Hand-over after Tuesday's visit. The customer is a hobby brand selling only online. They want a standard-size, high-speed steering servo for radio-controlled cars under their own label, 20,000 a year.

**What it must do**
- At 6 V: 600°/s unloaded (sold as "0.10 s for 60°"), 0.68 N m stalled, and 1.1 kg held continuously on a 20 mm horn.
- 60° each way from centre for pulses of 1 to 2 ms. Supply 4.8 to 6 V, 12 W at most.
- Free play at the horn under 1°.
- Mass up to 60 g.

**What it fits**
- A plate opening of 41 × 20.5 mm, with 32 mm of depth below the plate's top face. The shaft may end up to 15 mm above that face.
- Four standard rubber blocks on 48 × 10 mm centres, each needing a 5.2 mm seat. The output axis is 9.75 mm off the middle of that pattern.
- Horns with the 23-tooth, 5.9 mm spline and an M3 screw.
- Receivers with three 0.64 mm square pins at 2.54 mm.

**How it lives**
Track dust, splashes, air up to 40 °C. Drivers jam the steering against kerbs and hold the stick; that must not burn it out. The car's linkage has its own spring for crash shocks.

Returns eat their margin. Leads get yanked in unpacking, so the lead should stand a 10 N pull. Stripped gears should be replaceable one at a time, with a small screwdriver.

**Money**
They need it at about €20 ex works, boxed.

**Who makes it**
Our own shop does plastic and rubber moulding, presswork, CNC machining, gear cutting and assembly. Regular suppliers cover casting, sintering, cold heading, heat treatment, coatings, die cutting, circuit boards, motors, bearings and connectors.

The designer's answer:

## What the horn and the opening ask for

The held load is 1.1 kg × 9.81 × 0.02 m = 0.22 N m. Stall is 0.68 N m, or 34 N sideways on a 20 mm horn. At 600°/s the output turns at 100 rpm, so a small 19,000 rpm motor needs 190:1.

The opening is 20.5 mm wide. A 20 mm case with 1.2 mm walls leaves 17.6 mm inside. That width decides the gear train.

## Choices weighed

| Question | Chosen | Rejected, and why |
|---|---|---|
| Motor | Coreless brush, 17 × 16 mm | An iron core has a heavier rotor and starts slower; brushless needs a dearer three-phase drive |
| Stages | Four | Three need 5.75:1 each: 12 × 5.75 × 0.3 mm makes a 20.7 mm wheel |
| Axes | Folded, first and third gears on one pin | In a row, the centres alone take 7.95 + 8.7 + 8.7 + 10.4 = 35.8 mm, and with motor and output wheel over 52 mm |
| Case | Three nylon mouldings | A milled aluminium middle sheds heat better, but machining each one works against €20 |
| Angle sensor | Potentiometer on the output axis | A contactless sensor doesn't wear, but costs more |
| Output gear | Aluminium | Steel wears less, but adds about 4 g and cutting time |

The motor hangs below a deck at one end, with the potentiometer and board at the other. The gears lie above. Motor and output axes end up only 18.35 mm apart.

## Four stages in 17.6 mm

The motor gives 5.7 mN m net at 2 A. With an estimated 0.66 efficiency, 5.7 × 190 × 0.66 = 0.71 N m. A supply limit, not in the model yet, will bring the stall down to 0.69 N m, but the gears are reckoned at the full 2 A. Taking 0.9 per stage, with tooth forces worked out from the wheel torque (in stage 1, from the motor's):

| Stage | Teeth | Module, wheel face | Wheel torque | Tooth force | Pinion on wheel |
|---|---|---|---|---|---|
| 1 | 10:43 | 0.3, 1.2 mm | 22 mN m | 3.8 N | brass on acetal |
| 2 | 12:46 | 0.3, 2.0 mm | 76 mN m | 11 N | steel on brass |
| 3 | 13:45 | 0.3, 2.2 mm | 237 mN m | 35 N | steel on steel |
| 4 | 12:40 | 0.4, 4.1 mm | 711 mN m | 89 N | steel on aluminium |

Estimated flank pressures at stall, still to be tested, are 470 MPa on the brass (yields near 550), 970 on the steel (bears 1,230) and 740 on the aluminium (yields near 900). Brass in stage 3 would see nearly 800 MPa and fail.

The second gear's pin stands 0.75 mm from the motor axis, so it can't go into the deck. A hood over the motor pinion carries it, open toward the first wheel. The hood's pin boss clears that wheel by 0.17 mm, so every gear but the motor's pinion drops straight on and lifts straight off.

The pins are 1.99 mm. Between its seats the middle one spans 12.15 mm and bends about 0.02 mm under the last mesh; a 1.5 mm pin would bend about 0.06 mm.

## Holding the output shaft

The upper bearing is 6 × 10 × 3 mm with rubber seals, in the cover. The lower is 5 × 8 × 2 mm, pressed into the output gear and running on a hollow post of the deck. Their centres are 7.5 mm apart. With horn and tooth forces adding up, the lower one sees about 110 N at stall. Where the post leaves its ribs, 110 N × 4.9 mm over a section modulus of 18 mm³ gives 30 MPa, low for glass-filled nylon.

Both inner rings slide on, so no assembly force passes through the balls. The shaft has 0.15 mm of axial float, which keeps the case screws from loading the bearings.

A spring pin in the wheel meets two cover ribs at 95° each way. Commands end at 90°. The potentiometer turns 220°, so the ribs act before its own ends do. Its shaft is gripped by an acetal insert with two sprung jaws, 0.04 mm tight a side, so the sensor has no lost motion.

## A jammed wheel must not cook it

Stalled, the coil (6 V / 2.1 A = 2.9 Ω) takes up to 2² × 2.9 = 11.6 W. In 4 s, the 2.5 g rotor, counted as copper throughout, warms by about 48 K. The controller then holds the coil to 1.5 W. Holding 0.22 N m needs about 0.64 A, or 1.2 W, so the limit leaves the rated load some room while the coil is cool; a hot coil's higher resistance uses that room up.

## Pieces and how 20,000 a year are made

| Pieces | Material | Process, and what it asks |
|---|---|---|
| Gear cover, middle case, bottom cover | PA6-GF30 | Injection moulding; outer walls drafted 0.5° or more, screw holes in the middle cored from both ends |
| First wheel, drive insert | Acetal | Injection moulding |
| Motor pinion, second wheel | Brass C360 | Turned, broached, hobbed |
| Three pinions, third wheel | 42CrMo4, 30 HRC as sold | Turned and hobbed, the wheel also broached; no later hardening, which would distort the bores |
| Output gear | 7075-T6 | Turned, milled, hobbed, anodised |
| Two gear pins | 100Cr6 | Headed, hardened, ground |
| Control board | FR4 | Etched, placed, reflowed |
| Strain relief | NBR | Rubber moulding |
| Label, insulating pad | PET, foam | Die-cut |

A hob cutting the horn spline would run into the bearing journal. Its 23 gaps are therefore drilled half round, and turning opens them.

Bought: motor, potentiometer, bearings, spring pin, screws, inner connectors, receiver plug and twist tie.

## Lead and inner wires

The flat three-wire lead passes through a rubber strain relief at the lower seam. Closing the case squeezes the rubber round it by a sixth. The lead is soldered to the board. Motor and potentiometer wires end in keyed plugs under the board, reached with the bottom cover off.

## Building it and opening it again

1. Press the gears together and re-ream the second and third gears' bores; bond the motor pinion.
2. Fit the motor and potentiometer from below, then the pins from above.
3. Drop on the first, second, output and third gears, grease them, and add the upper bearing and gear cover.
4. Fit the board, inner plugs, strain relief and bottom cover.
5. Drive four 2 × 28 mm screws from below; they form threads in the gear cover.
6. Store the centre position at first power-up, with the shaft held in a jig.

For repair, the same four screws free the gear cover. With the upper bearing off too, the gears lift off one at a time.

## Against the brief

Neither the sums above nor the model that follows has the faster motor with its plug or the higher holding limit yet, and the model also lacks the supply limit. These, the gear seats' tolerance, the costing and the buyer's answer on the pinion hold up release.

- **600°/s:** missed as calculated, and to be tested. 19,000 / 190 gives it only before gear drag. The motor must be wound faster by what drag takes, still to be measured. Fewer, thicker turns do that and stall on about the same watts, but can pass the 2 A that the motor's plug is rated for, so that plug must carry more. From standstill, the rotor (about 1.2 × 10⁻⁷ kg m²) adds roughly 0.04 s, so a first 60° takes about 0.14 s.
- **0.68 N m stall:** to be tested; 0.71 calculated, 0.69 with the current limit below, a thin margin resting on the efficiency.
- **1.1 kg held:** missed with a hot coil, and to be tested for heat in air at 40 °C. The load's 0.64 A takes 1.2 W in a cool coil, but all of the 1.5 W once the coil is about 65 K warmer. The limit must rise to what the heat test shows the load needs; a jammed coil then runs hotter.
- **60° each way:** met; stops at 95°.
- **4.8 to 6 V, 12 W:** missed as drawn: the motor takes 6 V × 2 A = 12 W without the board. The board must therefore get a sensing resistor for the supply current and hold the whole servo to 1.9 A within 3%, or 11.1 to 11.7 W, which is then to be tested. Torque goes with the root of the watts, so stall will drop to 0.71 × √(11.4 / 12) = 0.69 N m, at worst 0.68. At 4.8 V it is about a fifth slower.
- **Play under 1°:** to be tested. Nominal is 0.50°; seats at their tolerance limits bring it to about 0.9°.
- **60 g:** met on an estimate of 53 g.
- **Opening:** met by the case, 39.6 × 20.1 mm at its widest. The rubber boot stands 4.5 mm outside the end wall, so that end goes in first, tilted.
- **Depth and height:** met; 28.1 mm below the tabs' underside and 13.4 mm above it, which leaves up to 1.6 mm for rubber under the tabs.
- **Rubber blocks and output axis:** met; 5.2 mm seats at 48 × 10 mm, axis at 9.75 mm.
- **Horn:** 23 teeth, 5.9 mm and M3 are met; grip of the half-round gaps in existing horns is to be tested.
- **Receiver:** met by the bought plug, with three sockets at 2.54 mm for 0.64 mm pins.
- **Dust and splashes:** to be tested. The seams have lips but no gasket.
- **Jammed steering at 40 °C:** to be tested at the raised holding limit, for the bridge's transistors as well as the coil.
- **10 N lead pull:** to be tested.
- **Gear replacement:** met for the four gears that lift off; missed for the motor pinion, which is bonded and changes only with its motor. Will the buyer accept motor, pinion and plug as one spare, dearer than a gear? Formed threads in nylon also wear with repeated opening.
- **€20:** not costed; pieces, bought parts, assembly and box must be priced before release. The moulded case, acetal first wheel, brush motor and potentiometer serve it.

Weak spots still open: the aluminium wheel wears first, so its life must be tested. The lower bearing's static rating must be confirmed at 110 N. The outer pin can tilt in its 2 mm seat until the cover steadies it. Seat scatter may make an occasional gear set bind: a seat 0.055 mm too close takes up 2 × 0.055 × tan 20° = 0.04 mm, and the last mesh is cut with only 0.035 mm of backlash. The seats' 0.11 mm position tolerance must be tightened. The bottom cover's mould shuts off at a shallow angle in the lead's notch and will need upkeep.

design.py (build123d, millimetres) builds the pieces and their assembly, and ends with product, the parts list, where each made piece names the folder of its shop programs. Its other words: bodies: what moves as one, the first standing still; joins: how the copies of a body hold; joints: a tree, each at 0 in the pose drawn; flexible: thin and springy; stops: copies that meet at the end of a range; couples: gears, screws, belts and cables; cables: drawn only; order: each copy with the way it comes from, and how far; show: about six seconds of the product at work; in_place: wound, tied or threaded where it sits; yearly: how many are made in a year; spec: the ratings, loads, sizes and flows of such a product; drives: what moves each axis; tools: tool points with their payload; tolerances: datums, sizes and fits that matter, by piece. Part 1 of 2:

FILE: design.py
"""Standard-size high-speed RC servo: three-section case, coreless motor, four spur stages, potentiometer, control board and lead."""
from functools import cache
from math import acos, cos, pi, radians, sin, tan
from typing import NamedTuple

from build123d import *


# Case: x runs toward the shaft end, z up from the bottom face
case_l, case_w, corner_r = 39.5, 20, 1.5  # at the upper seam
lower_seam, upper_seam, top_z = 5.2, 23.2, 36.5
seam_break = 0.12
wall_draft, bottom_draft = 0.5, 1.5
wall, floor_r = 1.2, 0.35
room_l, room_w = case_l - 2 * wall, case_w - 2 * wall
waist = (upper_seam - lower_seam) * tan(radians(wall_draft))  # what the middle case narrows by, a side
lip_t, lip_h, lip_play, lip_lead = 0.9, 1, 0.05, 0.2
screw_x, screw_y, column_r = 17.05, 7.3, 2.2
screw_d, screw_l, head_d, head_h = 2, 28, 3.2, 1.2
screw_clear, screw_pilot, head_seat_d, head_seat_z = 2.2, 1.65, 3.5, 1.5
side_lip_l, end_lip_l = 2 * (screw_x - column_r - 0.5), 2 * (screw_y - column_r - 0.5)
screw_places = [(i * screw_x, j * screw_y) for i in (-1, 1) for j in (-1, 1)]

# Gear cover
tab_z, tab_t, tab_span, tab_w = 28.1, 2.3, 53, 18.7
tab_top = tab_z + tab_t
mount_l, mount_w, slot_d, throat_w, slot_break = 48, 10, 5.2, 3.7, 0.3  # standard servo mounting pitch
tab_rib_t, tab_rib_root, tab_rib_tip = 1, 33.1, 31.3
ledge_l, ledge_w, ledge_r, ledge_z = 38.8, 18.9, 0.8, 31.4
crown_end, crown_w, edge_r = -19, 17.5, 0.3
shelf_z, slope_foot, slope_head = 33.4, -16.2, -13.9
facet_y, facet_foot_y, facet_tip, crown_r = 7.9, 8.4, 5, 0.5
tower_r, tower_draft = 9.9, 2
boss_d, boss_z, disc_d, disc_z, shaft_hole = 13, 37.7, 10.6, 37.9, 6.3
field_w, field_end, arc_r, arc_pitch, arc_w, arc_h, arc_count, bridge_w = 13.6, -3, 7.4, 1.5, 0.9, 0.2, 5, 3.8
bar_x = -12.8
label_x, label_l, label_w, label_r, label_t, label_sink, label_play = -7.75, 7.9, 13.7, 0.5, 0.1, 0.2, 0.1
skirt_room_z, crown_room_w, tower_room_r = 29.7, 14.6, 8.6
pin_boss_r, bearing_boss_r = 2, 6.2


class Gear(NamedTuple):
    module: float
    teeth: int
    shift: float
    thin: float

    @property
    def pitch_d(self):
        return self.module * self.teeth

    @property
    def tip_d(self):
        return self.pitch_d + 2 * self.module * (1 + self.shift)

    @property
    def root_d(self):
        return self.pitch_d - 2 * self.module * (1.25 - self.shift)


# Gear train, 190:1: module, teeth, profile shift and tooth thinning of each pair, then the gears' heights and widths
motor_pinion, first_wheel = Gear(0.3, 10, 0.4, 0.02), Gear(0.3, 43, -0.4, 0.04)
first_pinion, second_wheel = Gear(0.3, 12, 0.3, 0.01), Gear(0.3, 46, -0.3, 0.05)
second_pinion, third_wheel = Gear(0.3, 13, 0.4, 0.01), Gear(0.3, 45, -0.4, 0.04)
third_pinion, output_wheel = Gear(0.4, 12, 0.3, 0.01), Gear(0.4, 40, -0.3, 0.025)  # the wheel is cut thinner, as anodising builds its flanks up
pressure_angle = 20  # backlash at the output, as anodised: 0.36 degrees in the teeth and 0.14 in the bores
shaft_x = case_l / 2 - case_w / 2
middle_x = shaft_x - (third_pinion.pitch_d + output_wheel.pitch_d) / 2
outer_x = middle_x - (second_pinion.pitch_d + third_wheel.pitch_d) / 2
motor_x = middle_x - (motor_pinion.pitch_d + first_wheel.pitch_d) / 2
first_z, first_face, first_hub_d, first_hub_h, first_pinion_l = 21.5, 1.2, 6, 2.5, 5.1
second_z, second_face, second_hub_d, second_hub_h, second_pinion_l = 25.6, 2, 10, 3.8, 7.9
second_drop, second_recess_d = 1.3, 8.6  # its rim hangs down round the hood
third_z, third_face, third_pinion_z = 31.3, 2.2, 26.65
third_pinion_l = third_z + third_face - third_pinion_z
first_spigot, second_spigot, third_spigot = 3.7, 4.1, 5
acetal_press, metal_press = 0.06, 0.02  # tight on the tips of the splines; light in a metal wheel, which squeezes the pinion's bore
motor_pinion_z, motor_pinion_l, motor_shaft_d, motor_flat, bond_gap = 20.6, 2.2, 1.5, 0.55, 0.02  # the pinion slides onto the shaft's flat and is bonded
gear_bore, pin_d, pin_press, end_play, lead_in, bore_lead, pin_lead = 2, 1.99, 0.02, 0.1, 0.15, 0.15, 0.3  # the pins are tight in the deck and snug in the cover
pin_seat = pin_d - pin_press
seat_zone, spigot_zone = 0.11, 0.02  # position tolerances of the shafts' seats and of the splines
middle_pin_z, middle_pin_l, outer_pin_z, outer_pin_l, pin_seat_top = 19.3, 16.2, 23.5, 12, 35.7
gears_top = third_z + third_face + end_play

# Output gear and shaft
spline_teeth, spline_d, spline_root_d, spline_z, shaft_top, spline_break = 23, 5.9, 5.25, 38, 41.5, (0.45, 0.3)
flute_d = spline_d - spline_root_d  # a hob would run out into the journal, so the gaps are half round
flute_places = PolarLocations(spline_d / 2, spline_teeth, 180 / spline_teeth).locations
horn_thread, horn_thread_l, horn_hole_l, horn_sink, horn_point = 3, 5, 7, 3.8, 0.45  # M3 horn screw
output_z, output_face, output_hub_d, shaft_float = 26.8, 4.1, 6.6, 0.15  # the float keeps the case screws from loading the bearings
upper_bearing, upper_bearing_z = (6, 10, 3), 33.8  # MR106
lower_bearing = (5, 8, 2)  # open MR85
journal_d, post_d = upper_bearing[0] - 0.008, lower_bearing[0] - 0.01  # g6: both inner rings slide on, so nothing is pressed through the balls
lower_seat_d = lower_bearing[1] - 0.01  # N7
ring_t, ring_relief, upper_relief_d, lower_relief_d = 0.6, 0.25, 8.4, 7
stop_pin_d, stop_pin_l, stop_pin_wall = 2, 6, 0.4  # ISO 8752 spring pin, as it sits in its hole
stop_pin_r, stop_pin_z, stop_t, stop_z, travel = 5.7, 27.5, 3, 31.4, 95

# Drive insert: keyed into the output gear, it grips the potentiometer's shaft between two sprung jaws
insert_z = output_z + lower_bearing[2] + ring_relief
insert_d, insert_flat, insert_r, insert_h, insert_press = 5.8, 2.4, 1.2, 1.2, 0.04
jaw_t, jaw_w, jaw_top, jaw_grip, jaw_room_d, jaw_room_h = 0.8, 2.6, 3.6, 0.04, 4.8, 4
funnel, funnel_h, funnel_play = 0.4, 0.6, 0.01

# Deck, motor and potentiometer
deck_z, deck_t, rib_t = 18.8, 1.4, 1
deck_top = deck_z + deck_t
post_r, post_bore, post_top = 2.9, 3.15, output_z + lower_bearing[2] - end_play
hood_r, hood_roof, hood_boss_r, hood_clear = 3.6, 23, 1.9, 0.35
motor_d, motor_l, motor_boss_d, motor_boss_h, boss_play = 17, 16, 5, 1, 0.06
motor_screw_y, motor_screw_d, motor_screw_l, motor_screw_clear = 5.5, 1.6, 3, 1.8
motor_tag_x, motor_tag_y, motor_tag_h = 3, 4, 1.1
partition_gap = 7.6
pot_d, pot_h, pot_shaft_d, pot_flat, pot_shaft_top, pot_shaft_lead, pot_seat_h = 12, 5, 3, 1, 32.7, 0.3, 2
pot_lug_r, pot_lug_angle, pot_lug_d, pot_lug_t = 7.9, 215, 3.6, 1
pot_lug = (pot_lug_r * cos(radians(pot_lug_angle)), pot_lug_r * sin(radians(pot_lug_angle)))
pot_screw_d, pot_screw_l, pot_pilot = 1.7, 5, 1.35
pot_tag_x, pot_tag_pitch, pot_tag_h = 4.6, 2, 2.1
pad_d, pad_t, pad_shift = 9, 1, -1

# Control board
board_z, board_t, board_x0, board_x1, board_w, board_play = 7.4, 0.8, 0.7, 18.35, 17.2, 0.15
grip_xs, grip_l, ledges_z = (2.6, 12.6), 3, board_z + board_t + board_play
hole_pitch, lead_holes_x, lead_hole_d = 2, 13.4, 0.9
pass_l, pass_w = 2, 4.4  # the notch that the potentiometer's wires pass through

# Keyed plugs of motor and potentiometer under the board: JST ACH, 1.2 pitch, mated from below
header_x, motor_header_y, pot_header_y = 9, -3.6, 3.4
header_l, header_h, header_floor, header_wall, header_pitch = 4.3, 1.4, 0.25, 0.6, 1.2
mate_l, mate_t, mate_press, mate_key = 4.3, 1.2, 0.02, 0.8
inner_wire_d = 0.6

# Lead, strain relief and plug
wire_d = 1.3
notch_w, notch_h, squeeze = 6, 3.3, 0.4  # the case squeezes the rubber round the lead by a sixth
lead_z = lower_seam - notch_h / 2
flange_w, flange_h, flange_t, boot_l, boot_draft = 7.6, 4.5, 1, 4.5, 8
plug_l, plug_w, plug_t, plug_pitch, plug_bevel = 13.4, 7.8, 2.7, 2.54, 0.6  # 3 x 2.54 receiver socket, 0.64 square pins
plug_step, plug_window, plug_window_l, socket_x, socket_w = 3.2, 7.8, 1.8, 1.5, 1.6
plug_place = Location((50.5, -10.7, 0), (0, 0, -53))
tie_place, tie_w, tie_t, tie_loop = Location((45.2, -4.4, 4.3), (0, 0, -45)), 2.6, 0.5, (5.3, 5.5)


def case_outline(z, inset=0.0):
    with BuildSketch(Plane.XY.offset(z)) as outline:
        RectangleRounded(case_l - 2 * inset, case_w - 2 * inset, corner_r - inset)
    return outline.sketch


def column_outlines(z, r=column_r):
    """The four screw columns, running out past the corners."""
    with BuildSketch(Plane.XY.offset(z)) as columns:
        with GridLocations(2 * (screw_x + column_r), 2 * (screw_y + column_r), 2, 2):
            RectangleRounded(2 * (column_r + r), 2 * (column_r + r), r)
    return columns.sketch


def room_outline(z, length, width, r=0.6):
    """The inside of a case section, between its screw columns."""
    with BuildSketch(Plane.XY.offset(z)) as outline:
        Rectangle(length, width)
        add(column_outlines(0), mode=Mode.SUBTRACT)
        fillet(outline.vertices().filter_by(lambda v: abs(v.X) > length / 2 - 0.01 or abs(v.Y) > width / 2 - 0.01), r)
    return outline.sketch


def discs(z, d, places=((0, 0),)):
    with BuildSketch(Plane.XY.offset(z)) as sketch:
        with Locations(*places):
            Circle(d / 2)
    return sketch.sketch


def pads(z, length, width, places=((0, 0),)):
    with BuildSketch(Plane.XY.offset(z)) as sketch:
        with Locations(*places):
            Rectangle(length, width)
    return sketch.sketch


def flatted(z, d, flat, corner=0.0):
    """A round with one flat, which lies at x = flat."""
    with BuildSketch(Plane.XY.offset(z)) as sketch:
        Circle(d / 2)
        with Locations((flat, 0)):
            Rectangle(d, d, align=(Align.MIN, Align.CENTER), mode=Mode.SUBTRACT)
        if corner:
            fillet(sketch.vertices().filter_by_position(Axis.X, flat - 0.01, flat + 0.01), corner)
    return sketch.sketch


def profile(*points, plane=Plane.XZ):
    with BuildSketch(plane) as sketch:
        with BuildLine():
            Polyline(*points, close=True)
        make_face()
    return sketch.sketch


def drafted(sketch, height, angle=wall_draft, end_r=0.0):
    """Extrusions up or down from a level sketch that narrow by angle on their way; end_r rounds the far end."""
    prisms = []
    for face in sketch.faces():
        with BuildPart() as prism:
            extrude(face, height, dir=(0, 0, 1))
            draft(prism.faces().filter_by(Plane.XY, reverse=True), Plane(face.center(), z_dir=(0, 0, height)), angle)
            if end_r:
                fillet(prism.edges().group_by(Axis.Z)[-1 if height > 0 else 0], end_r)
        prisms.append(prism.part)
    return prisms


def toothed(gear, z=0.0, tip_d=None):
    """Involute teeth, one of them on +x; tip_d cuts them short."""
    alpha, tip, root = radians(pressure_angle), (tip_d or gear.tip_d) / 2, gear.root_d / 2
    base = gear.pitch_d / 2 * cos(alpha)
    thickness = gear.module * (pi / 2 + 2 * gear.shift * tan(alpha)) - gear.thin

    def flank(r, side):
        roll = acos(min(base / r, 1))
        angle = side * (thickness / gear.pitch_d + tan(alpha) - alpha - tan(roll) + roll)
        return r * cos(angle), r * sin(angle)

    start = max(base, root)
    with BuildLine() as tooth:
        for side in (-1, 1):
            ThreePointArc(flank(start, side), flank((start + tip) / 2, side), flank(tip, side))
            if start > root:
                Line(flank(root, side), flank(start, side))
        RadiusArc(flank(tip, -1), flank(tip, 1), -tip)
        RadiusArc(flank(root, 1), Vector(flank(root, -1)).rotate(Axis.Z, 360 / gear.teeth), -root)
    rim = [edge.rotate(Axis.Z, k * 360 / gear.teeth) for k in range(gear.teeth) for edge in tooth.edges()]
    with BuildSketch(Plane.XY.offset(z)) as sketch:
        make_face(rim)
    return sketch.sketch


@cache
def gear_room():
    """The hollow of the gear cover, with its bosses and stops standing in it."""
    roof, pocket_top = top_z - wall, upper_bearing_z + upper_bearing[2] + shaft_float
    with BuildPart() as room:
        # Under the crown, following its shelf and slope
        inner_end = crown_end + wall
        add(drafted(pads(upper_seam, shaft_x - inner_end, crown_room_w, [((shaft_x + inner_end) / 2, 0)]), roof - upper_seam, end_r=floor_r))
        extrude(profile((crown_end, shelf_z - wall), (slope_foot + wall, shelf_z - wall / 2), (slope_head + wall / 2, roof), (slope_head + wall / 2, top_z), (crown_end, top_z)), case_w, both=True, mode=Mode.SUBTRACT)
        # Skirt and tower
        add(drafted(pads(upper_seam, room_l, room_w), skirt_room_z - upper_seam, end_r=floor_r))
        add(drafted(column_outlines(upper_seam), roof - upper_seam, -wall_draft), mode=Mode.SUBTRACT)
        add(drafted(discs(upper_seam, 2 * tower_room_r, [(shaft_x, 0)]), roof - upper_seam, end_r=floor_r))
        for size in ((side_lip_l + 4 * lip_lead, room_w + 2 * lip_lead), (room_l + 2 * lip_lead, end_lip_l + 4 * lip_lead)):
            add(drafted(pads(upper_seam, *size), 2 * lip_lead, 35))  # lead-in for the lips
        # Bosses for the bearing and the two pins, tied by a rib
        extrude(discs(upper_bearing_z, 2 * bearing_boss_r, [(shaft_x, 0)]), top_z - upper_bearing_z, mode=Mode.SUBTRACT)
        extrude(discs(gears_top, 2 * pin_boss_r, [(middle_x, 0), (outer_x, 0)]), top_z - gears_top, mode=Mode.SUBTRACT)
        extrude(pads(upper_bearing_z + lip_t, shaft_x - outer_x, rib_t, [((shaft_x + outer_x) / 2, 0)]), wall, mode=Mode.SUBTRACT)
        # Two stops for the pin of the output gear
        for side in (-1, 1):
            with BuildSketch(Plane.XY.offset(stop_z), mode=Mode.PRIVATE) as stop:
                with Locations(Location((shaft_x, 0), side * travel)):
                    with Locations((tower_room_r - 1.5, side * (stop_pin_d + stop_t) / 2)):
                        Rectangle(4, stop_t)
            add(drafted(stop.sketch, top_z - stop_z, -wall_draft), mode=Mode.SUBTRACT)
        # Bearing pocket, clear of the inner ring, and the shaft's opening
        r, relief = upper_bearing[1] / 2, upper_relief_d / 2
        pocket = [(0, upper_bearing_z), (r + 0.3, upper_bearing_z), (r, upper_bearing_z + 0.3), (r, pocket_top), (relief, pocket_top), (relief, pocket_top + ring_relief), (shaft_hole / 2, pocket_top + ring_relief), (shaft_hole / 2, disc_z), (0, disc_z)]
        revolve(profile(*[(shaft_x + x, z) for x, z in pocket]), Axis((shaft_x, 0, 0), (0, 0, 1)))
        # Pin seats and screw pilots, each with a lead-in
        extrude(discs(gears_top, pin_d, [(middle_x, 0), (outer_x, 0)]), pin_seat_top - gears_top)
        extrude(discs(gears_top, pin_d + 0.5, [(middle_x, 0), (outer_x, 0)]), 0.3, taper=45)
        extrude(discs(upper_seam, screw_pilot, screw_places), head_seat_z + screw_l + 0.7 - upper_seam)
        extrude(discs(upper_seam, screw_clear, screw_places), 0.5, taper=35)
    return room.part


def crown():
    """The raised block of the gear cover: a shelf that rises toward the tower, and on it the top with its end slope and two side facets."""
    shelf_plane = Plane((crown_end, 0, shelf_z), z_dir=(shelf_z - top_z, 0, facet_tip - crown_end))
    with BuildPart() as block:
        with BuildPart() as shelf:
            add(drafted(pads(ledge_z, shaft_x - crown_end, crown_w, [((shaft_x + crown_end) / 2, 0)]), top_z - ledge_z))
            split(bisect_by=shelf_plane, keep=Keep.BOTTOM)
            fillet(shelf.edges().filter_by_position(Axis.Z, ledge_z + 0.1, top_z - 0.1).filter_by_position(Axis.X, crown_end - 0.1, facet_tip), edge_r)
        with BuildPart() as top:
            extrude(profile((slope_foot, shelf_z), (slope_head, top_z), (shaft_x, top_z), (shaft_x, shelf_z)), crown_w / 2, both=True)
            for side in (-1, 1):
                foot, head, tip = Vector(slope_foot, side * facet_foot_y, shelf_z), Vector(slope_head, side * facet_y, top_z), Vector(facet_tip, side * facet_foot_y, top_z)
                split(bisect_by=Plane(head, z_dir=(tip - head).cross(foot - head) * side), keep=Keep.BOTTOM)
            fillet(top.edges().filter_by_position(Axis.Z, shelf_z + 0.1, top_z).filter_by_position(Axis.X, slope_foot, 0), crown_r)
            split(bisect_by=shelf_plane.offset(-edge_r), keep=Keep.TOP)
    return block.part


@cache
def make_gear_cover():
    swell = (tab_z - upper_seam) * tan(radians(wall_draft))
    with BuildPart() as cover:
        # Skirt, widest at the underside of the tabs
        add(drafted(case_outline(tab_z, -swell), upper_seam - tab_z))
        chamfer(cover.edges().group_by(Axis.Z)[0], seam_break)
        add(drafted(case_outline(tab_z, -swell), tab_t))
        # Tabs with four open slots
        with BuildPart():
            with BuildSketch(Plane.XY.offset(tab_z)):
                RectangleRounded(tab_span, tab_w, corner_r)
            extrude(amount=tab_t, taper=wall_draft)
            slots = [(i * mount_l / 2, j * mount_w / 2) for i in (-1, 1) for j in (-1, 1)]
            extrude(discs(tab_z, slot_d, slots), tab_t, taper=-wall_draft, mode=Mode.SUBTRACT)
            extrude(discs(tab_top, slot_d + 2 * slot_break, slots), -2 * slot_break, taper=45, mode=Mode.SUBTRACT)
            add(drafted(pads(tab_z, slot_d / 2, throat_w, [(x * tab_span / mount_l, y) for x, y in slots]), tab_t, -wall_draft), mode=Mode.SUBTRACT)
        # Ledge, crown and tower
        with BuildPart() as ledge:
            with BuildSketch(Plane.XY.offset(tab_top)):
                RectangleRounded(ledge_l, ledge_w, ledge_r)
            extrude(amount=ledge_z - tab_top, taper=tower_draft)
            fillet(ledge.edges().group_by(Axis.Z)[-1], edge_r / 2)
        add(crown())
        with BuildPart() as tower:
            extrude(discs(tab_top, 2 * tower_r, [(shaft_x, 0)]), top_z - tab_top, taper=tower_draft)
            fillet(tower.edges().group_by(Axis.Z)[-1], edge_r)
        with BuildPart() as boss:
            extrude(discs(top_z, boss_d, [(shaft_x, 0)]), boss_z - top_z, taper=tower_draft)
            fillet(boss.edges().group_by(Axis.Z)[-1], edge_r)
            extrude(discs(boss_z, disc_d, [(shaft_x, 0)]), disc_z - boss_z)
        # A rib on each tab
        for end in (-1, 1):
            root, tip = end * (-crown_end - 0.3), end * (tab_span / 2 - 0.05)
            with BuildPart() as rib:
                extrude(profile((root, tab_top), (tip, tab_top), (tip, tab_rib_tip), (root, tab_rib_root)), tab_rib_t / 2, both=True)
                fillet(rib.faces().sort_by(Axis.Z)[-1].edges().filter_by(lambda edge: edge.center().X * end > root * end + 0.1), edge_r / 2)
        # Low ribs round the shaft, three of them bridged, and a straight one beyond the label
        with BuildSketch(Plane.XY.offset(top_z)):
            with Locations((shaft_x, 0)):
                for k in reversed(range(arc_count)):
                    Circle(arc_r + k * arc_pitch + (arc_w if k < arc_count - 1 else arc_pitch))
                    Circle(arc_r + k * arc_pitch, mode=Mode.SUBTRACT)
                with Locations((-arc_r - 2 * arc_pitch - arc_w / 2, 0)):
                    Rectangle(2 * arc_pitch, bridge_w)
            with Locations((field_end, 0)):
                Rectangle(shaft_x + arc_r + arc_w + 0.1 - field_end, field_w, align=(Align.MIN, Align.CENTER), mode=Mode.INTERSECT)
            with BuildSketch(mode=Mode.SUBTRACT):
                with Locations((shaft_x, 0)):
                    Rectangle(case_w, case_w, align=(Align.MIN, Align.CENTER))
                    Circle(arc_r + (arc_w + arc_pitch) / 2, mode=Mode.SUBTRACT)
            with Locations((bar_x, 0)):
                Rectangle(arc_w, field_w)
        extrude(amount=arc_h)
        # Recess for the label
        with BuildSketch(Plane.XY.offset(top_z)):
            with Locations((label_x, 0)):
                RectangleRounded(label_l + 2 * label_play, label_w + 2 * label_play, label_r + label_play)
        extrude(amount=-label_sink, mode=Mode.SUBTRACT)
        add(gear_room(), mode=Mode.SUBTRACT)
    return cover.part


well_l, well_w, well_r = room_l - 2 * (lip_play + lip_t), room_w - 2 * (lip_play + lip_t), 0.4
screw_waist_z = (lower_seam + upper_seam) / 2  # where the two core pins of a screw hole meet


@cache
def make_middle_case():
    lug = (shaft_x + pot_lug[0], pot_lug[1])
    lug_z = deck_z - pot_h + pot_lug_t
    with BuildPart() as case:
        add(drafted(case_outline(upper_seam), lower_seam - upper_seam))
        chamfer(case.edges().group_by(Axis.Z)[0] + case.edges().group_by(Axis.Z)[-1], seam_break)
        # Electrical chamber below the deck, gear well above it
        add(drafted(room_outline(lower_seam, room_l, room_w), deck_z - lower_seam, end_r=floor_r), mode=Mode.SUBTRACT)
        add(drafted(room_outline(upper_seam, well_l, well_w, well_r), deck_top - upper_seam, end_r=floor_r), mode=Mode.SUBTRACT)
        add(drafted(pads(lower_seam, side_lip_l, room_w + 1.5 * lip_lead), 2 * lip_lead, 30), mode=Mode.SUBTRACT)  # lead-in for the board and the tongues
        # Lips that locate the gear cover
        side_lip, end_lip = (room_w + well_w) / 4 - lip_play / 2, (room_l + well_l) / 4 - lip_play / 2
        add(drafted(pads(upper_seam, side_lip_l, lip_t, [(0, -side_lip), (0, side_lip)]), lip_h))
        add(drafted(pads(upper_seam, lip_t, end_lip_l, [(-end_lip, 0), (end_lip, 0)]), lip_h))
        # Hood over the motor pinion, open toward the first wheel; it carries the outer pin
        hood_top = second_z - end_play
        with BuildPart():
            extrude(discs(deck_top, 2 * hood_r, [(motor_x, 0)]), hood_top - deck_top, taper=wall_draft)
            extrude(discs(deck_top, first_wheel.tip_d + 2 * hood_clear, [(middle_x, 0)]), hood_top - deck_top, taper=-wall_draft, mode=Mode.SUBTRACT)
            extrude(discs(hood_roof, 2 * hood_boss_r, [(outer_x, 0)]), hood_top - hood_roof, taper=wall_draft)
        extrude(discs(deck_z, motor_boss_d + boss_play, [(motor_x, 0)]), hood_roof - deck_z, taper=wall_draft, mode=Mode.SUBTRACT)
        extrude(discs(deck_z, motor_boss_d + 0.6, [(motor_x, 0)]), 0.3, taper=45, mode=Mode.SUBTRACT)
        extrude(discs(deck_z, motor_screw_clear, [(motor_x, -motor_screw_y), (motor_x, motor_screw_y)]), deck_t, mode=Mode.SUBTRACT)
        # Boss of the middle pin, and both pin seats
        extrude(discs(deck_top, 2 * pin_boss_r, [(middle_x, 0)]), first_z - end_play / 2 - deck_top, taper=2)
        for x, floor, mouth in ((middle_x, middle_pin_z, first_z - end_play / 2), (outer_x, outer_pin_z, hood_top)):
            extrude(discs(floor, pin_seat, [(x, 0)]), mouth - floor, mode=Mode.SUBTRACT)
            extrude(discs(mouth, pin_seat + 0.3, [(x, 0)]), -0.2, taper=45, mode=Mode.SUBTRACT)
        # Hollow post for the lower bearing, ribbed to the walls
        extrude(discs(output_z, 2 * post_r, [(shaft_x, 0)]), deck_top - output_z, taper=-wall_draft)
        with BuildPart() as journal:
            extrude(discs(output_z, post_d, [(shaft_x, 0)]), post_top - output_z)
            chamfer(journal.edges().group_by(Axis.Z)[-1], 0.3)
        add(drafted(pads(deck_top, rib_t, room_w, [(shaft_x, 0)]), upper_seam - 0.3 - deck_top))
        add(drafted(pads(deck_top, room_l / 2 - shaft_x, rib_t, [((room_l / 2 + shaft_x) / 2, 0)]), upper_seam - 0.3 - deck_top))
        # Seat and screw boss of the potentiometer
        extrude(discs(deck_z, pot_d + 2 * rib_t, [(shaft_x, 0)]), -pot_seat_h, taper=wall_draft)
        extrude(discs(deck_z, pot_lug_d + 0.1, [lug]), lug_z - deck_z, taper=wall_draft)
        extrude(discs(deck_z, pot_d + 0.1, [(shaft_x, 0)]), -pot_h, taper=-wall_draft, mode=Mode.SUBTRACT)
        extrude(discs(deck_z - pot_seat_h, pot_d + 0.7, [(shaft_x, 0)]), 0.35, taper=45, mode=Mode.SUBTRACT)
        extrude(discs(lug_z, pot_pilot, [lug]), pot_screw_l - pot_lug_t + 0.55, mode=Mode.SUBTRACT)
        extrude(discs(post_top, post_bore, [(shaft_x, 0)]), deck_z - post_top, taper=-wall_draft, mode=Mode.SUBTRACT)
        # Partition beside the motor and four ledges for the board
        reach = (room_w + lip_t - partition_gap) / 2
        add(drafted(pads(board_z - lip_h, rib_t, reach, [(0, j * (partition_gap + reach) / 2) for j in (-1, 1)]), deck_z - board_z + lip_h, -wall_draft))
        add(drafted(pads(ledges_z, rib_t, wall, [(x, j * (room_w - lip_t) / 2) for x in grip_xs for j in (-1, 1)]), deck_z - ledges_z, -wall_draft))
        # Screw holes, cored from both ends
        for end in (lower_seam, upper_seam):
            extrude(discs(screw_waist_z, screw_clear, screw_places), end - screw_waist_z, taper=-wall_draft, mode=Mode.SUBTRACT)
    return case.part


@cache
def make_bottom_cover():
    with BuildPart() as cover:
        add(drafted(case_outline(lower_seam, waist), -lower_seam, bottom_draft))
        chamfer(cover.edges().group_by(Axis.Z)[-1], seam_break)
        fillet(cover.edges().group_by(Axis.Z)[0], edge_r)
        add(drafted(room_outline(lower_seam, room_l - 2 * waist, room_w - 2 * waist), wall - lower_seam, end_r=floor_r), mode=Mode.SUBTRACT)
        # Four tongues locate the middle case and bear the board; a lip locates the motor end
        tongue_y, lip_x = (room_w - lip_t) / 2 - lip_play, (room_l - lip_t) / 2 - lip_play
        add(drafted(pads(board_z, grip_l, lip_t, [(x, j * tongue_y) for x in grip_xs for j in (-1, 1)]), wall - board_z, -wall_draft))
        add(drafted(pads(lower_seam + lip_h, lip_t, 2 * (screw_y - column_r - 1), [(-lip_x, 0)]), wall - lower_seam - lip_h, -wall_draft))
        # Notch for the strain relief
        add(drafted(pads(lower_seam - notch_h, 3 * wall, notch_w, [(room_l / 2, 0)]), notch_h, -wall_draft), mode=Mode.SUBTRACT)
        # Counterbored screw holes
        extrude(discs(head_seat_z, head_seat_d, screw_places), -head_seat_z, taper=-wall_draft, mode=Mode.SUBTRACT)
        extrude(discs(head_seat_z, screw_clear, screw_places), lower_seam - head_seat_z, taper=-wall_draft, mode=Mode.SUBTRACT)
    return cover.part


def make_label():
    with BuildPart() as label:
        with BuildSketch():
            RectangleRounded(label_l, label_w, label_r)
        extrude(amount=label_t)
    return label.part


def output_profile():
    """Radius and height of the output gear's outside, from its underside to the shaft's end."""
    wheel, hub, journal, end = output_wheel.tip_d / 2, output_hub_d / 2, journal_d / 2, spline_d / 2
    shoulder, teeth, top = upper_bearing_z - output_z, spline_z - output_z, shaft_top - output_z
    return [(wheel, 0), (wheel, output_face), (hub, output_face), (hub, shoulder), (journal, shoulder), (journal, teeth - 0.3), (end, teeth), (end, top - spline_break[1]), (end - spline_break[0], top)]


@cache
def make_output_gear():
    top, seat, deep, floor = shaft_top - output_z, lower_seat_d / 2, lower_bearing[2], insert_z - output_z
    with BuildPart() as gear:
        # Blank, with the horn screw's hole and the recess for the lower bearing and the insert's jaws
        hole = [(horn_sink / 2, top), (horn_thread / 2, top - (horn_sink - horn_thread) / 2), (horn_thread / 2, top - horn_thread_l), (1.25, top - horn_thread_l), (1.25, top - horn_hole_l), (0, top - horn_hole_l - horn_point)]
        recess = [(0, floor + jaw_room_h), (jaw_room_d / 2, floor + jaw_room_h), (jaw_room_d / 2, floor), (lower_relief_d / 2, floor), (lower_relief_d / 2, deep), (seat, deep), (seat, 0.3), (seat + 0.3, 0)]
        revolve(profile(*output_profile(), *hole, *recess), Axis.Z)
        # Wheel teeth and horn spline
        extrude(discs(0, output_wheel.tip_d + 1) - toothed(output_wheel), output_face, mode=Mode.SUBTRACT)
        with BuildSketch(Plane.XY.offset(top)):
            with Locations(*flute_places):
                Circle(flute_d / 2)
        extrude(amount=spline_z - shaft_top, mode=Mode.SUBTRACT)
        # Keyed seat of the drive insert and hole for the stop pin
        extrude(flatted(floor, insert_d, insert_flat, insert_r), insert_h, mode=Mode.SUBTRACT)
        extrude(discs(0, stop_pin_d, [(stop_pin_r, 0)]), output_face, mode=Mode.SUBTRACT)
    return gear.part


def pot_section(z, more=0.0):
    """The section of the potentiometer's shaft, larger by more on every side."""
    return flatted(z, pot_shaft_d + 2 * more, pot_flat + more)


def insert_bore():
    """A funnel that takes the shaft one way round only, then a taper that closes on it."""
    with BuildPart() as bore:
        loft([pot_section(0, funnel), pot_section(funnel_h, funnel_play), pot_section(jaw_top, -jaw_grip)], ruled=True)
    return bore.part


def make_drive_insert():
    """Its mouth on z = 0. The jaws are drawn free, a little closer than the shaft."""
    with BuildPart() as insert:
        extrude(flatted(0, insert_d + insert_press, insert_flat + insert_press / 2, insert_r), insert_h)
        chamfer(insert.edges().group_by(Axis.Z)[-1], lead_in)
        extrude(pot_section(insert_h, jaw_t) & pads(insert_h, insert_d, jaw_w), jaw_top - insert_h)
        add(insert_bore(), mode=Mode.SUBTRACT)
    return insert.part


def pinion_profile(gear, length, spigot_d, spigot_l, press):
    """Radius and height of a pinion's outside, from the end of its spigot."""
    spigot, tip = (spigot_d + press) / 2, gear.tip_d / 2
    return [(spigot - lead_in, 0), (spigot, 2 * lead_in), (spigot, spigot_l), (tip, spigot_l), (tip, length - lead_in), (tip - lead_in, length)]


def pinion(gear, length, spigot_d, spigot_l, press):
    """A pinion whose teeth are turned down at one end to a splined spigot. Its bore has a lead-in at both ends."""
    r = gear_bore / 2
    bore = [(r + bore_lead, length), (r, length - bore_lead), (r, bore_lead), (r + bore_lead, 0)]
    with BuildPart() as part:
        revolve(profile(*pinion_profile(gear, length, spigot_d, spigot_l, press), *bore), Axis.Z)
        extrude(discs(0, gear.tip_d + 1) - toothed(gear), length, mode=Mode.SUBTRACT)
    return part.part


def wheel(gear, face, mate, spigot_d, hub_d=0, hub_h=0, drop=0, recess_d=0):
    """A wheel with a splined hole for its pinion's spigot, which starts at z = 0. The rim may drop below that, round a recess."""
    with BuildPart() as part:
        extrude(toothed(gear, -drop), face)
        if hub_d:
            extrude(discs(face - drop, hub_d), hub_h - face + drop)
        if drop:
            extrude(discs(-drop, recess_d), drop, mode=Mode.SUBTRACT)
        extrude(toothed(mate, tip_d=spigot_d), max(face, hub_h), mode=Mode.SUBTRACT)
    return part.part


def motor_pinion_bore():
    return flatted(0, motor_shaft_d + bond_gap, motor_flat + bond_gap / 2)


def make_motor_pinion():
    with BuildPart() as part:
        extrude(toothed(motor_pinion), motor_pinion_l)
        extrude(motor_pinion_bore(), motor_pinion_l, mode=Mode.SUBTRACT)
    return part.part


def make_first_wheel():
    return wheel(first_wheel, first_face, first_pinion, first_spigot, first_hub_d, first_hub_h)


def make_first_pinion():
    return pinion(first_pinion, first_pinion_l, first_spigot, first_hub_h, acetal_press)


def make_second_wheel():
    return wheel(second_wheel, second_face, second_pinion, second_spigot, second_hub_d, second_hub_h, second_drop, second_recess_d)


def make_second_pinion():
    return pinion(second_pinion, second_pinion_l, second_spigot, second_hub_h, metal_press)


def make_third_wheel():
    return wheel(third_wheel, third_face, third_pinion, third_spigot)


def make_third_pinion():
    return pinion(third_pinion, third_pinion_l, third_spigot, third_face, metal_press)


def gear_pin(length):
    with BuildPart() as pin:
        extrude(discs(0, pin_d), length)
        chamfer(pin.edges().filter_by(GeomType.CIRCLE), pin_lead)
    return pin.part


def make_middle_pin():
    return gear_pin(middle_pin_l)


def make_outer_pin():
    return gear_pin(outer_pin_l)


def board_outline():
    with BuildSketch() as outline:
        with Locations((board_x0, 0)):
            Rectangle(board_x1 - board_x0, board_w, align=(Align.MIN, Align.CENTER))
        add(column_outlines(0, column_r + board_play), mode=Mode.SUBTRACT)
        fillet(outline.vertices().filter_by(lambda v: v.X > board_x1 - 0.01 or abs(v.Y) > board_w / 2 - 0.01), 0.6)
        with Locations((board_x0, pot_header_y)):
            RectangleRounded(2 * pass_l, pass_w, 0.6, mode=Mode.SUBTRACT)
    return outline.sketch


lead_holes = [(lead_holes_x, j * hole_pitch) for j in (-1, 0, 1)]  # signal, supply, ground


def make_control_board():
    with BuildPart() as board:
        extrude(board_outline(), board_t)
        extrude(discs(0, lead_hole_d, lead_holes), board_t, mode=Mode.SUBTRACT)
    return board.part


def make_insulating_pad():
    with BuildPart() as pad:
        extrude(discs(0, pad_d), pad_t)
    return pad.part


neck_l = wall + 0.1


def make_strain_relief():
    """Along x from the middle of its neck, which lies in the notch of the end wall."""
    with BuildPart() as relief:
        with BuildSketch(Plane.YZ):
            Rectangle(notch_w + squeeze, notch_h + squeeze)
        extrude(amount=neck_l / 2, both=True)
        with BuildSketch(Plane.YZ.offset(-neck_l / 2)):
            RectangleRounded(flange_w, flange_h, 1)
        extrude(amount=-flange_t)
        with BuildSketch(Plane.YZ.offset(neck_l / 2)):
            RectangleRounded(flange_w, flange_h, 1.5)
        extrude(amount=boot_l, taper=boot_draft)
        with BuildSketch(Plane.YZ):
            SlotOverall(3 * wire_d, wire_d)
        extrude(amount=2 * boot_l, both=True, mode=Mode.SUBTRACT)
    return relief.part


# Bought parts
def make_motor():
    """Front face on z = 0."""
    with BuildPart() as motor:
        extrude(discs(0, motor_d), -motor_l)
        fillet(motor.edges().filter_by(GeomType.CIRCLE), 0.5)
        extrude(discs(0, motor_boss_d), motor_boss_h)
        extrude(discs(-motor_l, motor_boss_d), -0.6)
        extrude(pads(-motor_l, 1.6, 0.3, [(motor_tag_x, -motor_tag_y), (motor_tag_x, motor_tag_y)]), -motor_tag_h)
        extrude(discs(0, motor_screw_d, [(0, -motor_screw_y), (0, motor_screw_y)]), -2.5, mode=Mode.SUBTRACT)
        # Air gap round the magnet, and the shaft's bore
        revolve(profile((0, motor_boss_h), (0.78, motor_boss_h), (0.78, -13.2), (6.6, -13.2), (6.6, -3), (7.7, -3), (7.7, -14.6), (0.78, -14.6), (0.78, -motor_l), (0, -motor_l)), Axis.Z, mode=Mode.SUBTRACT)
    return motor.part


def make_motor_rotor():
    """Bell-shaped coil, and shaft with a flat whose end stops the pinion."""
    r, end = motor_shaft_d / 2, motor_pinion_z + motor_pinion_l - deck_z
    with BuildPart() as rotor:
        revolve(profile((0, end), (r - 0.1, end), (r, end - 0.1), (r, -13.4), (6.8, -13.4), (6.8, -3.3), (7.5, -3.3), (7.5, -14.4), (r, -14.4), (r, 0.1 - motor_l), (0, 0.1 - motor_l)), Axis.Z)
        extrude(pads(end, motor_shaft_d, motor_shaft_d, [(motor_flat + r, 0)]), -motor_pinion_l, mode=Mode.SUBTRACT)
    return rotor.part


def make_potentiometer():
    """Front face on z = 0."""
    with BuildPart() as pot:
        extrude(discs(0, pot_d), -pot_h)
        with BuildSketch(Plane.XY.offset(-pot_h)):
            SlotCenterPoint((0.75 * pot_lug[0], 0.75 * pot_lug[1]), pot_lug, pot_lug_d)
        extrude(amount=pot_lug_t)
        extrude(discs(-pot_h, pot_screw_d + 0.2, [pot_lug]), pot_lug_t, mode=Mode.SUBTRACT)
        extrude(pads(-pot_h, 0.3, 0.9, [(pot_tag_x, j * pot_tag_pitch) for j in (-1, 0, 1)]), -pot_tag_h)
        revolve(profile((0, 0), (1.53, 0), (1.53, -1.9), (4.7, -1.9), (4.7, -3.6), (0, -3.6)), Axis.Z, mode=Mode.SUBTRACT)
    return pot.part


def make_potentiometer_shaft():
    """Wiper disc and shaft with one flat, chamfered all round. The flat faces +x at the middle of the track."""
    r, end, flat = pot_shaft_d / 2, pot_shaft_top - deck_z, post_top - deck_z
    with BuildPart() as shaft:
        revolve(profile((0, flat), (r, flat), (r, -2), (4.5, -2), (4.5, -3.5), (0, -3.5)), Axis.Z)
        extrude(pot_section(flat), end - flat)
        chamfer(shaft.edges().group_by(Axis.Z)[-1], pot_shaft_lead)
    return shaft.part


def mate_outline(ways, more=0.0):
    """An inner plug from above, its wires leaving toward -x: two ears take their pull, and a cut corner keys it."""
    width, front = ways * header_pitch + header_wall + more, header_l / 2 - header_wall
    with BuildSketch() as outline:
        with Locations((front, 0)):
            Rectangle(mate_l, width, align=(Align.MAX, Align.CENTER))
        chamfer(outline.vertices().group_by(Axis.X)[-1].sort_by(Axis.Y)[-1], mate_key)
        Rectangle(mate_key + more, width + header_wall)
    return outline.sketch


def header(ways):
    """Soldered on z = 0; the plug goes in from +z."""
    # The contacts aren't drawn
    with BuildPart() as part:
        extrude(pads(0, header_l, ways * header_pitch + 3 * header_wall), header_h)
        extrude(Plane.XY.offset(header_floor) * mate_outline(ways), header_h, mode=Mode.SUBTRACT)
    return part.part


def mate(ways):
    """The plug, as it sits in its header."""
    with BuildPart() as part:
        extrude(Plane.XY.offset(header_floor) * mate_outline(ways, mate_press), mate_t)
        chamfer(part.edges().group_by(Axis.Z)[0], lead_in)
    return part.part


def inner_ring(bore, outside, width):
    with BuildPart() as ring:
        revolve(profile((bore / 2, 0), (bore / 2 + ring_t, 0), (bore / 2 + ring_t, width), (bore / 2, width)), Axis.Z)
        chamfer(ring.edges().filter_by(GeomType.CIRCLE).group_by(SortBy.RADIUS)[0], 0.12)
    return ring.part


def outer_ring(bore, outside, width):
    # Balls, cage and any seals are one solid with the ring
    r0, r1, r2 = bore / 2 + ring_t + 0.03, outside / 2 - ring_t, outside / 2
    with BuildPart() as ring:
        revolve(profile((r0, 0.15), (r1, 0.15), (r1, 0), (r2, 0), (r2, width), (r1, width), (r1, width - 0.15), (r0, width - 0.15)), Axis.Z)
        chamfer(ring.edges().filter_by(GeomType.CIRCLE).group_by(SortBy.RADIUS)[-1], 0.12)
    return ring.part


def pan_screw(d, length, head, height, point=0.0):
    """Head on z = 0 with a cross recess, shank toward -z."""
    with BuildPart() as screw:
        extrude(discs(0, head), height)
        fillet(screw.edges().group_by(Axis.Z)[-1], height / 2)
        taper = point or 0.12 * d
        revolve(profile((0, 0), (d / 2, 0), (d / 2, taper - length), (0.1 * d if point else d / 2 - taper, -length), (0, -length)), Axis.Z)
        for size in ((0.55 * head, 0.13 * head), (0.13 * head, 0.55 * head)):
            extrude(pads(height, *size), -0.7 * height, mode=Mode.SUBTRACT)
    return screw.part


def make_stop_pin():
    """Its slit faces outward, away from both stops."""
    with BuildPart() as pin:
        extrude(discs(0, stop_pin_d), stop_pin_l)
        chamfer(pin.edges().filter_by(GeomType.CIRCLE), 0.2)
        Hole(stop_pin_d / 2 - stop_pin_wall)
        extrude(pads(0, stop_pin_d, 0.2, [(stop_pin_d / 2, 0)]), stop_pin_l, mode=Mode.SUBTRACT)
    return pin.part


socket_ys = [j * plug_pitch for j in (-1, 0, 1)]


def make_plug_housing():
    """Along x from its rear face, lying on z = 0."""
    with BuildPart() as housing:
        Box(plug_l, plug_w, plug_t, align=(Align.MIN, Align.CENTER, Align.MIN))
        chamfer(housing.edges().filter_by(Axis.X).group_by(Axis.Z)[0], plug_bevel)
        # Sunk field with three latch tongues, and a window before each
        field_l = plug_window + plug_window_l / 2 - plug_step
        extrude(pads(plug_t, field_l, plug_w, [(plug_step + field_l / 2, 0)]), -0.25, mode=Mode.SUBTRACT)
        extrude(pads(plug_t, plug_window_l, socket_w, [(plug_window, y) for y in socket_ys]), -plug_t / 2, mode=Mode.SUBTRACT)
        extrude(pads(plug_t, field_l, 0.2, [(plug_step + field_l / 2, y + j * (socket_w / 2 - 0.1)) for y in socket_ys for j in (-1, 1)]), -plug_t / 2, mode=Mode.SUBTRACT)
        # Three chambers, open to the pins at the front
        with Locations(*[(0, y, plug_t / 2) for y in socket_ys]):
            Box(plug_l - 0.8, socket_w, socket_w, align=(Align.MIN, Align.CENTER, Align.CENTER), mode=Mode.SUBTRACT)
            Box(plug_l, 1, 1, align=(Align.MIN, Align.CENTER, Align.CENTER), mode=Mode.SUBTRACT)
    return housing.part


def make_plug_socket():
    """A box contact, in the housing's own x and z, with a lance in the window."""
    with BuildPart() as socket:
        with Locations((socket_x, 0, plug_t / 2)):
            Box(plug_l - 0.8 - socket_x, socket_w, socket_w, align=(Align.MIN, Align.CENTER, Align.CENTER))
            Box(plug_l, 0.64, 0.64, align=(Align.MIN, Align.CENTER, Align.CENTER), mode=Mode.SUBTRACT)
        extrude(pads((plug_t + socket_w) / 2, plug_window_l, socket_w - 0.2, [(plug_window, 0)]), 0.25)
    return socket.part


def make_twist_tie():
    """A band round the lead, which runs along x, with its ends twisted together on top."""
    # Its steel wire core isn't drawn
    with BuildPart() as tie:
        with BuildSketch(Plane.YZ):
            RectangleRounded(tie_loop[0] + 2 * tie_t, tie_loop[1] + 2 * tie_t, 1.2)
            RectangleRounded(*tie_loop, 0.7, mode=Mode.SUBTRACT)
        extrude(amount=tie_w / 2, both=True)
        for k, (x, z, width) in enumerate(((0, 0.2, 2.2), (0.2, 2, 2), (-0.5, 4.2, 2.2), (-1.9, 6.6, 2))):
            with BuildSketch(Plane.XY.offset(tie_loop[1] / 2 + z)):
                with Locations((x, 0)):
                    Ellipse(width / 2, tie_t, rotation=60 * k)
        loft()
        with Locations(Location((1.4, 0, tie_loop[1] / 2 + 1.7), (90, 0, 0))):
            Torus(0.9, 0.35)
    return tie.part


def meshed(gear, mate, mate_turn, toward):
    """The turn at which gear meshes with mate, from whose axis it lies at the angle toward."""
    return toward + 180 - 180 / gear.teeth - (mate_turn - toward) * mate.teeth / gear.teeth

third_turn = meshed(third_pinion, output_wheel, 0, 180) % (360 / third_pinion.teeth)
second_turn = meshed(second_pinion, third_wheel, third_turn, 180)
first_turn = meshed(first_pinion, second_wheel, second_turn, 0)
motor_turn = meshed(motor_pinion, first_wheel, first_turn, 180)
relief_x = case_l / 2 - waist - wall / 2
pot_z = deck_z - pot_h
flipped = (180, 0, 0)

if __name__ == "__main__":
    case_screw, motor_screw, plug_socket = pan_screw(screw_d, screw_l, head_d, head_h), pan_screw(motor_screw_d, motor_screw_l, 3.2, 1.3), make_plug_socket()
    assembly = Compound(children=[
        Location() * make_middle_case(),  # Middle case-1
        Location() * make_gear_cover(),  # Gear cover-1
        Location() * make_bottom_cover(),  # Bottom cover-1
        Location((label_x, 0, top_z - label_sink)) * make_label(),  # Label-1
        *[Location((x, y, head_seat_z), flipped) * case_screw for x, y in screw_places],  # Case screw
        Location((shaft_x, 0, output_z)) * make_output_gear(),  # Output gear-1
        Location((shaft_x + stop_pin_r, 0, stop_pin_z)) * make_stop_pin(),  # Stop pin-1
        Location((shaft_x, 0, insert_z)) * make_drive_insert(),  # Drive insert-1
        Location((shaft_x, 0, upper_bearing_z)) * inner_ring(*upper_bearing),  # Upper bearing inner ring-1
        Location((shaft_x, 0, upper_bearing_z)) * outer_ring(*upper_bearing),  # Upper bearing outer ring-1
        Location((shaft_x, 0, output_z)) * inner_ring(*lower_bearing),  # Lower bearing inner ring-1
        Location((shaft_x, 0, output_z)) * outer_ring(*lower_bearing),  # Lower bearing outer ring-1
        Location((middle_x, 0, middle_pin_z)) * make_middle_pin(),  # Middle pin-1
        Location((outer_x, 0, outer_pin_z)) * make_outer_pin(),  # Outer pin-1
        Location((middle_x, 0, first_z), first_turn) * make_first_wheel(),  # First wheel-1
        Location((middle_x, 0, first_z), first_turn) * make_first_pinion(),  # First pinion-1
        Location((outer_x, 0, second_z), second_turn) * make_second_wheel(),  # Second wheel-1
        Location((outer_x, 0, second_z), second_turn) * make_second_pinion(),  # Second pinion-1
        Location((middle_x, 0, third_z), third_turn) * make_third_wheel(),  # Third wheel-1
        Location((middle_x, 0, third_z + third_face), third_turn) * Rotation(flipped) * make_third_pinion(),  # Third pinion-1
        Location((motor_x, 0, deck_z)) * make_motor(),  # Motor-1
        Location((motor_x, 0, deck_z), motor_turn) * make_motor_rotor(),  # Motor rotor-1
        Location((motor_x, 0, motor_pinion_z), motor_turn) * make_motor_pinion(),  # Motor pinion-1
        *[Location((motor_x, j * motor_screw_y, deck_top)) * motor_screw for j in (-1, 1)],  # Motor screw
        Location((shaft_x, 0, deck_z)) * make_potentiometer(),  # Potentiometer-1
        Location((shaft_x, 0, deck_z)) * make_potentiometer_shaft(),  # Potentiometer shaft-1
        Location((shaft_x + pot_lug[0], pot_lug[1], pot_z), flipped) * pan_screw(pot_screw_d, pot_screw_l, 3.2, 1.4, point=1.36),  # Potentiometer screw-1
        Location((shaft_x + pad_shift, 0, pot_z - pad_t)) * make_insulating_pad(),  # Insulating pad-1
        Location((0, 0, board_z)) * make_control_board(),  # Control board-1
        Location((header_x, motor_header_y, board_z), flipped) * header(2),  # Motor header-1
        Location((header_x, motor_header_y, board_z), flipped) * mate(2),  # Motor plug-1
        Location((header_x, pot_header_y, board_z), flipped) * header(3),  # Potentiometer header-1
        Location((header_x, pot_header_y, board_z), flipped) * mate(3),  # Potentiometer plug-1
        Location((relief_x, 0, lead_z)) * make_strain_relief(),  # Strain relief-1
        plug_place * make_plug_housing(),  # Plug housing-1
        *[plug_place * Location((0, y, 0)) * plug_socket for y in socket_ys],  # Plug socket
        tie_place * make_twist_tie(),  # Twist tie-1
    ])

# The lead's middle wire in its two loose turns: x, y, z, and the roll of the flat lead (0 lying, 90 on edge with blue on top)
lead_path = [(31, 1.5, 3.6, 10), (35.8, 1.4, 3.6, 40), (41.9, -1.4, 5, 85), (45, -4.5, 5, 90), (47.3, -9.6, 5.1, 90), (48.5, -15.4, 4.8, 90),
             (47, -21.3, 3.5, 90), (42.1, -23.9, 2.2, 90), (35.4, -22.3, 2, 90), (31.4, -18.4, 2, 85), (30.3, -12, 2, 70), (32.6, -5.4, 2.3, 55),
             (39.3, -3, 4.1, 80), (43.9, -5.5, 4.7, 90), (45.6, -11, 5.1, 90), (43.1, -18.7, 5.7, 90), (36.1, -20.8, 6.3, 80), (31, -19, 6.2, 80),
             (27.3, -15.2, 6.2, 80), (26.9, -8.9, 6.4, 70), (31.1, -1.4, 6.9, 55), (37, 1.2, 6.7, 65), (42.5, 0.1, 5.2, 90), (46.1, -3.6, 3.5, 120)]


def headings(points):
    """The way that a smooth line takes at each of its inner points."""
    return [((c - b).normalized() + (b - a).normalized()).normalized() for a, b, c in zip(points, points[1:], points[2:])]


def lead(j):
    """One wire of the lead, from the board to its socket: j is -1 for the signal, 0 for the supply, 1 for the ground."""
    def in_plug(x, y):
        return (plug_place * Location((x, y, plug_t / 2))).position

    boot_end, along, across = Vector(relief_x + neck_l / 2 + boot_l, 0, lead_z), Vector(1, 0, 0), Vector(0, j * wire_d, 0)
    middle = [boot_end, *(Vector(row[:3]) for row in lead_path), in_plug(0, 0)]
    points = [boot_end + across]
    for point, heading, row in zip(middle[1:], headings(middle), lead_path):
        left = Vector(0, 0, 1).cross(heading).normalized()
        points.append(point + (left * cos(radians(row[3])) - heading.cross(left) * sin(radians(row[3]))) * j * wire_d)
    points.append(in_plug(0, -j * plug_pitch))
    into_plug = in_plug(1, 0) - in_plug(0, 0)
    way = [((*lead_holes[j + 1], board_z), (0, 0, -1)), (Vector(relief_x - neck_l / 2 - flange_t, 0, lead_z) + across, along),
           *zip(points, [along, *headings(points), into_plug]), (in_plug(socket_x, -j * plug_pitch), into_plug)]
    return [["case", tuple(point), tuple(heading)] for point, heading in way]


mate_rear_x, mate_z = header_x + header_l / 2 - header_wall - mate_l, board_z - header_floor - mate_t / 2


def motor_wire(j):
    """From a tag, along the floor and up to the plug."""
    x, y, z = motor_x + motor_tag_x + 0.8, motor_header_y + j * header_pitch / 2, deck_z - motor_l - motor_tag_h + inner_wire_d / 2
    across = [((x + 2.6, 0.6, z), (0, -1, 0)), ((x + 5.4, y + 0.2, z + 0.5), (1, -0.2, 0.45))] if j > 0 else [((x + 4.4, y, z), (1, 0, 0))]
    way = [((x, j * motor_tag_y, z), (1, 0, 0)), *across, ((mate_rear_x - 3.1, y, (z + mate_z) / 2), (1, 0, 1.5)), ((mate_rear_x, y, mate_z), (1, 0, 0))]
    return [["case", *point] for point in way]


def pot_wire(j):
    """From a tag, over the board, down through its notch and in a slack loop to the plug."""
    x, y, z, bend = shaft_x + pot_tag_x - 0.15, pot_header_y + j * header_pitch, pot_z - pot_tag_h + inner_wire_d / 2, 1.9
    fall = board_x0 + pass_l / 2 - inner_wire_d
    way = [((x, j * pot_tag_pitch, z), (-1, 0, 0)), ((fall + bend, y, z), (-1, 0, 0)), ((fall, y, z - bend), (0, 0, -1)), ((fall, y, mate_z), (0, 0, -1)),
           ((fall + bend, y, mate_z - bend), (1, 0, 0)), ((mate_rear_x, y, mate_z), (1, 0, 0))]
    return [["case", *point] for point in way]


def hinge(name, body, x, z, **more):
    return {"name": name, "type": "hinge", "on": "case", "moves": body, "at": [x, 0, z], "axis": [0, 0, 1], **more}


def copies(name, count):
    return [f"{name}-{k + 1}" for k in range(count)]


def spline_fit(d, band):
    """Size and position of the circle through the tips of a spigot's or a wheel's splines."""
    return {"features": [{"at": [d / 2, 0, 1], "size": band, "position": spigot_zone}]}


up, down = [0, 0, 1], [0, 0, -1]
nylon = {"material": "PA6-GF30", "finish": "#1c1c1e plastic"}
gear_steel = {"material": "alloy steel 42CrMo4", "finish": "steel"}  # quenched and tempered as sold, 30 HRC: flanks see 970 MPa at stall and bear 1230, and the bores stay as reamed
acetal = {"material": "acetal (POM)", "finish": "white plastic"}
connector = {"material": "PA6", "finish": "white plastic"}
brass = {"material": "brass C360", "finish": "brass"}
motor_name = "coreless DC motor 1716, 6 V, 19000 rpm, 6.1 mN m and 2.1 A stalled, shaft with a flat"
pot_name = "servo potentiometer 12 mm, 5 kohm linear, 220 degrees"
plug_name = "servo plug, 3 x 2.54 mm, 3 A, with gilt crimp sockets"
upper_name, lower_name = "ball bearing MR106-2RS 6 x 10 x 3", "ball bearing MR85, open, 5 x 8 x 2"

product = {
    "name": "High-speed RC servo",
    "yearly": 20000,
    "pieces": {
        "Gear cover": {"folder": "gear_cover", **nylon},
        "Middle case": {"folder": "middle_case", **nylon},
        "Bottom cover": {"folder": "bottom_cover", **nylon},
        "Label": {"folder": "label", "material": "PET", "finish": "#e4e4e6 plastic"},
        "Output gear": {"folder": "output_gear", "material": "aluminium 7075-T6", "finish": "aluminium"},
        "Drive insert": {"folder": "drive_insert", **acetal, "flexible": True},
        "Motor pinion": {"folder": "motor_pinion", **brass},
        "First wheel": {"folder": "first_wheel", **acetal},
        "First pinion": {"folder": "first_pinion", **gear_steel},
        "Second wheel": {"folder": "second_wheel", **brass},
        "Second pinion": {"folder": "second_pinion", **gear_steel},
        "Third wheel": {"folder": "third_wheel", **gear_steel},
        "Third pinion": {"folder": "third_pinion", **gear_steel},
        "Middle pin": {"folder": "middle_pin", "material": "bearing steel 100Cr6", "finish": "steel"},
        "Outer pin": {"folder": "outer_pin", "material": "bearing steel 100Cr6", "finish": "steel"},
        "Control board": {"folder": "control_board", "material": "FR4", "finish": "green plastic"},
        "Insulating pad": {"folder": "insulating_pad", "material": "foam", "finish": "dark grey foam"},
        "Strain relief": {"folder": "strain_relief", "material": "rubber NBR", "finish": "black rubber"},
        "Motor": {"bought": motor_name, "material": "steel", "finish": "zinc steel", "grams": 15,
                  "threads": [{"male": False, "d": motor_screw_d, "pitch": 0.35, "from": [0, j * motor_screw_y, 0], "to": [0, j * motor_screw_y, -2.5]} for j in (-1, 1)]},
        "Motor rotor": {"bought": motor_name, "material": "copper", "finish": "copper", "grams": 2.5},
        "Potentiometer": {"bought": pot_name, "material": "PBT-GF30", "finish": "dark green plastic", "grams": 1.2},
        "Potentiometer shaft": {"bought": pot_name, "material": "brass", "finish": "brass", "grams": 1},
        "Upper bearing inner ring": {"bought": upper_name, "material": "steel", "finish": "steel", "grams": 0.25},
        "Upper bearing outer ring": {"bought": upper_name, "material": "steel", "finish": "steel", "grams": 0.5},
        "Lower bearing inner ring": {"bought": lower_name, "material": "steel", "finish": "steel", "grams": 0.09},
        "Lower bearing outer ring": {"bought": lower_name, "material": "steel", "finish": "steel", "grams": 0.17},
        "Stop pin": {"bought": f"slotted spring pin ISO 8752, {stop_pin_d} x {stop_pin_l}", "material": "spring steel", "finish": "blackened steel", "grams": 0.09},
        "Case screw": {"bought": f"thread-forming screw for plastics {screw_d} x {screw_l}, small pan head, cross recess", "material": "steel", "finish": "zinc steel", "grams": 0.7,
                       "threads": [{"male": True, "d": screw_d, "pitch": -0.63, "from": [0, 0, 8 - screw_l], "to": [0, 0, -screw_l]}]},
        "Motor screw": {"bought": f"ISO7045 M{motor_screw_d}x{motor_screw_l}"},
        "Potentiometer screw": {"bought": f"TAPPING {pot_screw_d}x{pot_screw_l}"},
        "Plug housing": {"bought": plug_name, "material": "PA6", "finish": "#3c32b4 plastic", "grams": 0.25},
        "Plug socket": {"bought": plug_name, "material": "phosphor bronze", "finish": "gold", "grams": 0.08},
        "Motor header": {"bought": "header JST BM02B-ACHSS, 2 x 1.2 mm, 2 A", **connector, "grams": 0.03},
        "Motor plug": {"bought": "plug JST ACHR-02V-S, 2 A, with crimp contacts", **connector, "grams": 0.02},
        "Potentiometer header": {"bought": "header JST BM03B-ACHSS, 3 x 1.2 mm", **connector, "grams": 0.04},
        "Potentiometer plug": {"bought": "plug JST ACHR-03V-S, with crimp contacts", **connector, "grams": 0.03},
        "Twist tie": {"bought": "twist tie, plastic-coated wire", "material": "PVC", "finish": "black plastic", "grams": 0.1, "flexible": True},
    },
    "bodies": {
        "case": ["Middle case-1"],
        "output shaft": ["Output gear-1", "Stop pin-1", "Drive insert-1", "Upper bearing inner ring-1", "Lower bearing outer ring-1", "Potentiometer shaft-1"],
        "third gear": ["Third wheel-1", "Third pinion-1"],
        "second gear": ["Second wheel-1", "Second pinion-1"],
        "first gear": ["First wheel-1", "First pinion-1"],
        "rotor": ["Motor rotor-1", "Motor pinion-1"],
    },
    "joins": [
        ["Motor pinion-1", "Motor rotor-1", "glue"],  # retaining compound; the flat takes the torque
        ["First pinion-1", "First wheel-1", "press"],
        # The bores of the second and third gears are sized last: the 2 H7 reamer goes through again after pressing
        ["Second pinion-1", "Second wheel-1", "press"],
        ["Third pinion-1", "Third wheel-1", "press"],
        ["Stop pin-1", "Output gear-1", "press"],
        ["Lower bearing outer ring-1", "Output gear-1", "press"],
        ["Drive insert-1", "Output gear-1", "press"],
        ["Drive insert-1", "Potentiometer shaft-1", "clamp"],
        # The light press only holds the gear pins until the cover is on; then they are trapped between blind seats
        ["Middle pin-1", "Middle case-1", "press"],
        ["Outer pin-1", "Middle case-1", "press"],
        ["Motor header-1", "Control board-1", "solder"],
        ["Potentiometer header-1", "Control board-1", "solder"],
        ["Motor plug-1", "Motor header-1", "press"],
        ["Potentiometer plug-1", "Potentiometer header-1", "press"],
        # Label and pad are self-adhesive
        ["Label-1", "Gear cover-1", "glue"],
        ["Insulating pad-1", "Potentiometer-1", "glue"],
    ],
    "joints": [
        hinge("output", "output shaft", shaft_x, upper_bearing_z, range=[-travel, travel]),
        hinge("third", "third gear", middle_x, third_z),
        hinge("second", "second gear", outer_x, second_z),
        hinge("first", "first gear", middle_x, first_z),
        hinge("motor", "rotor", motor_x, deck_z),
    ],
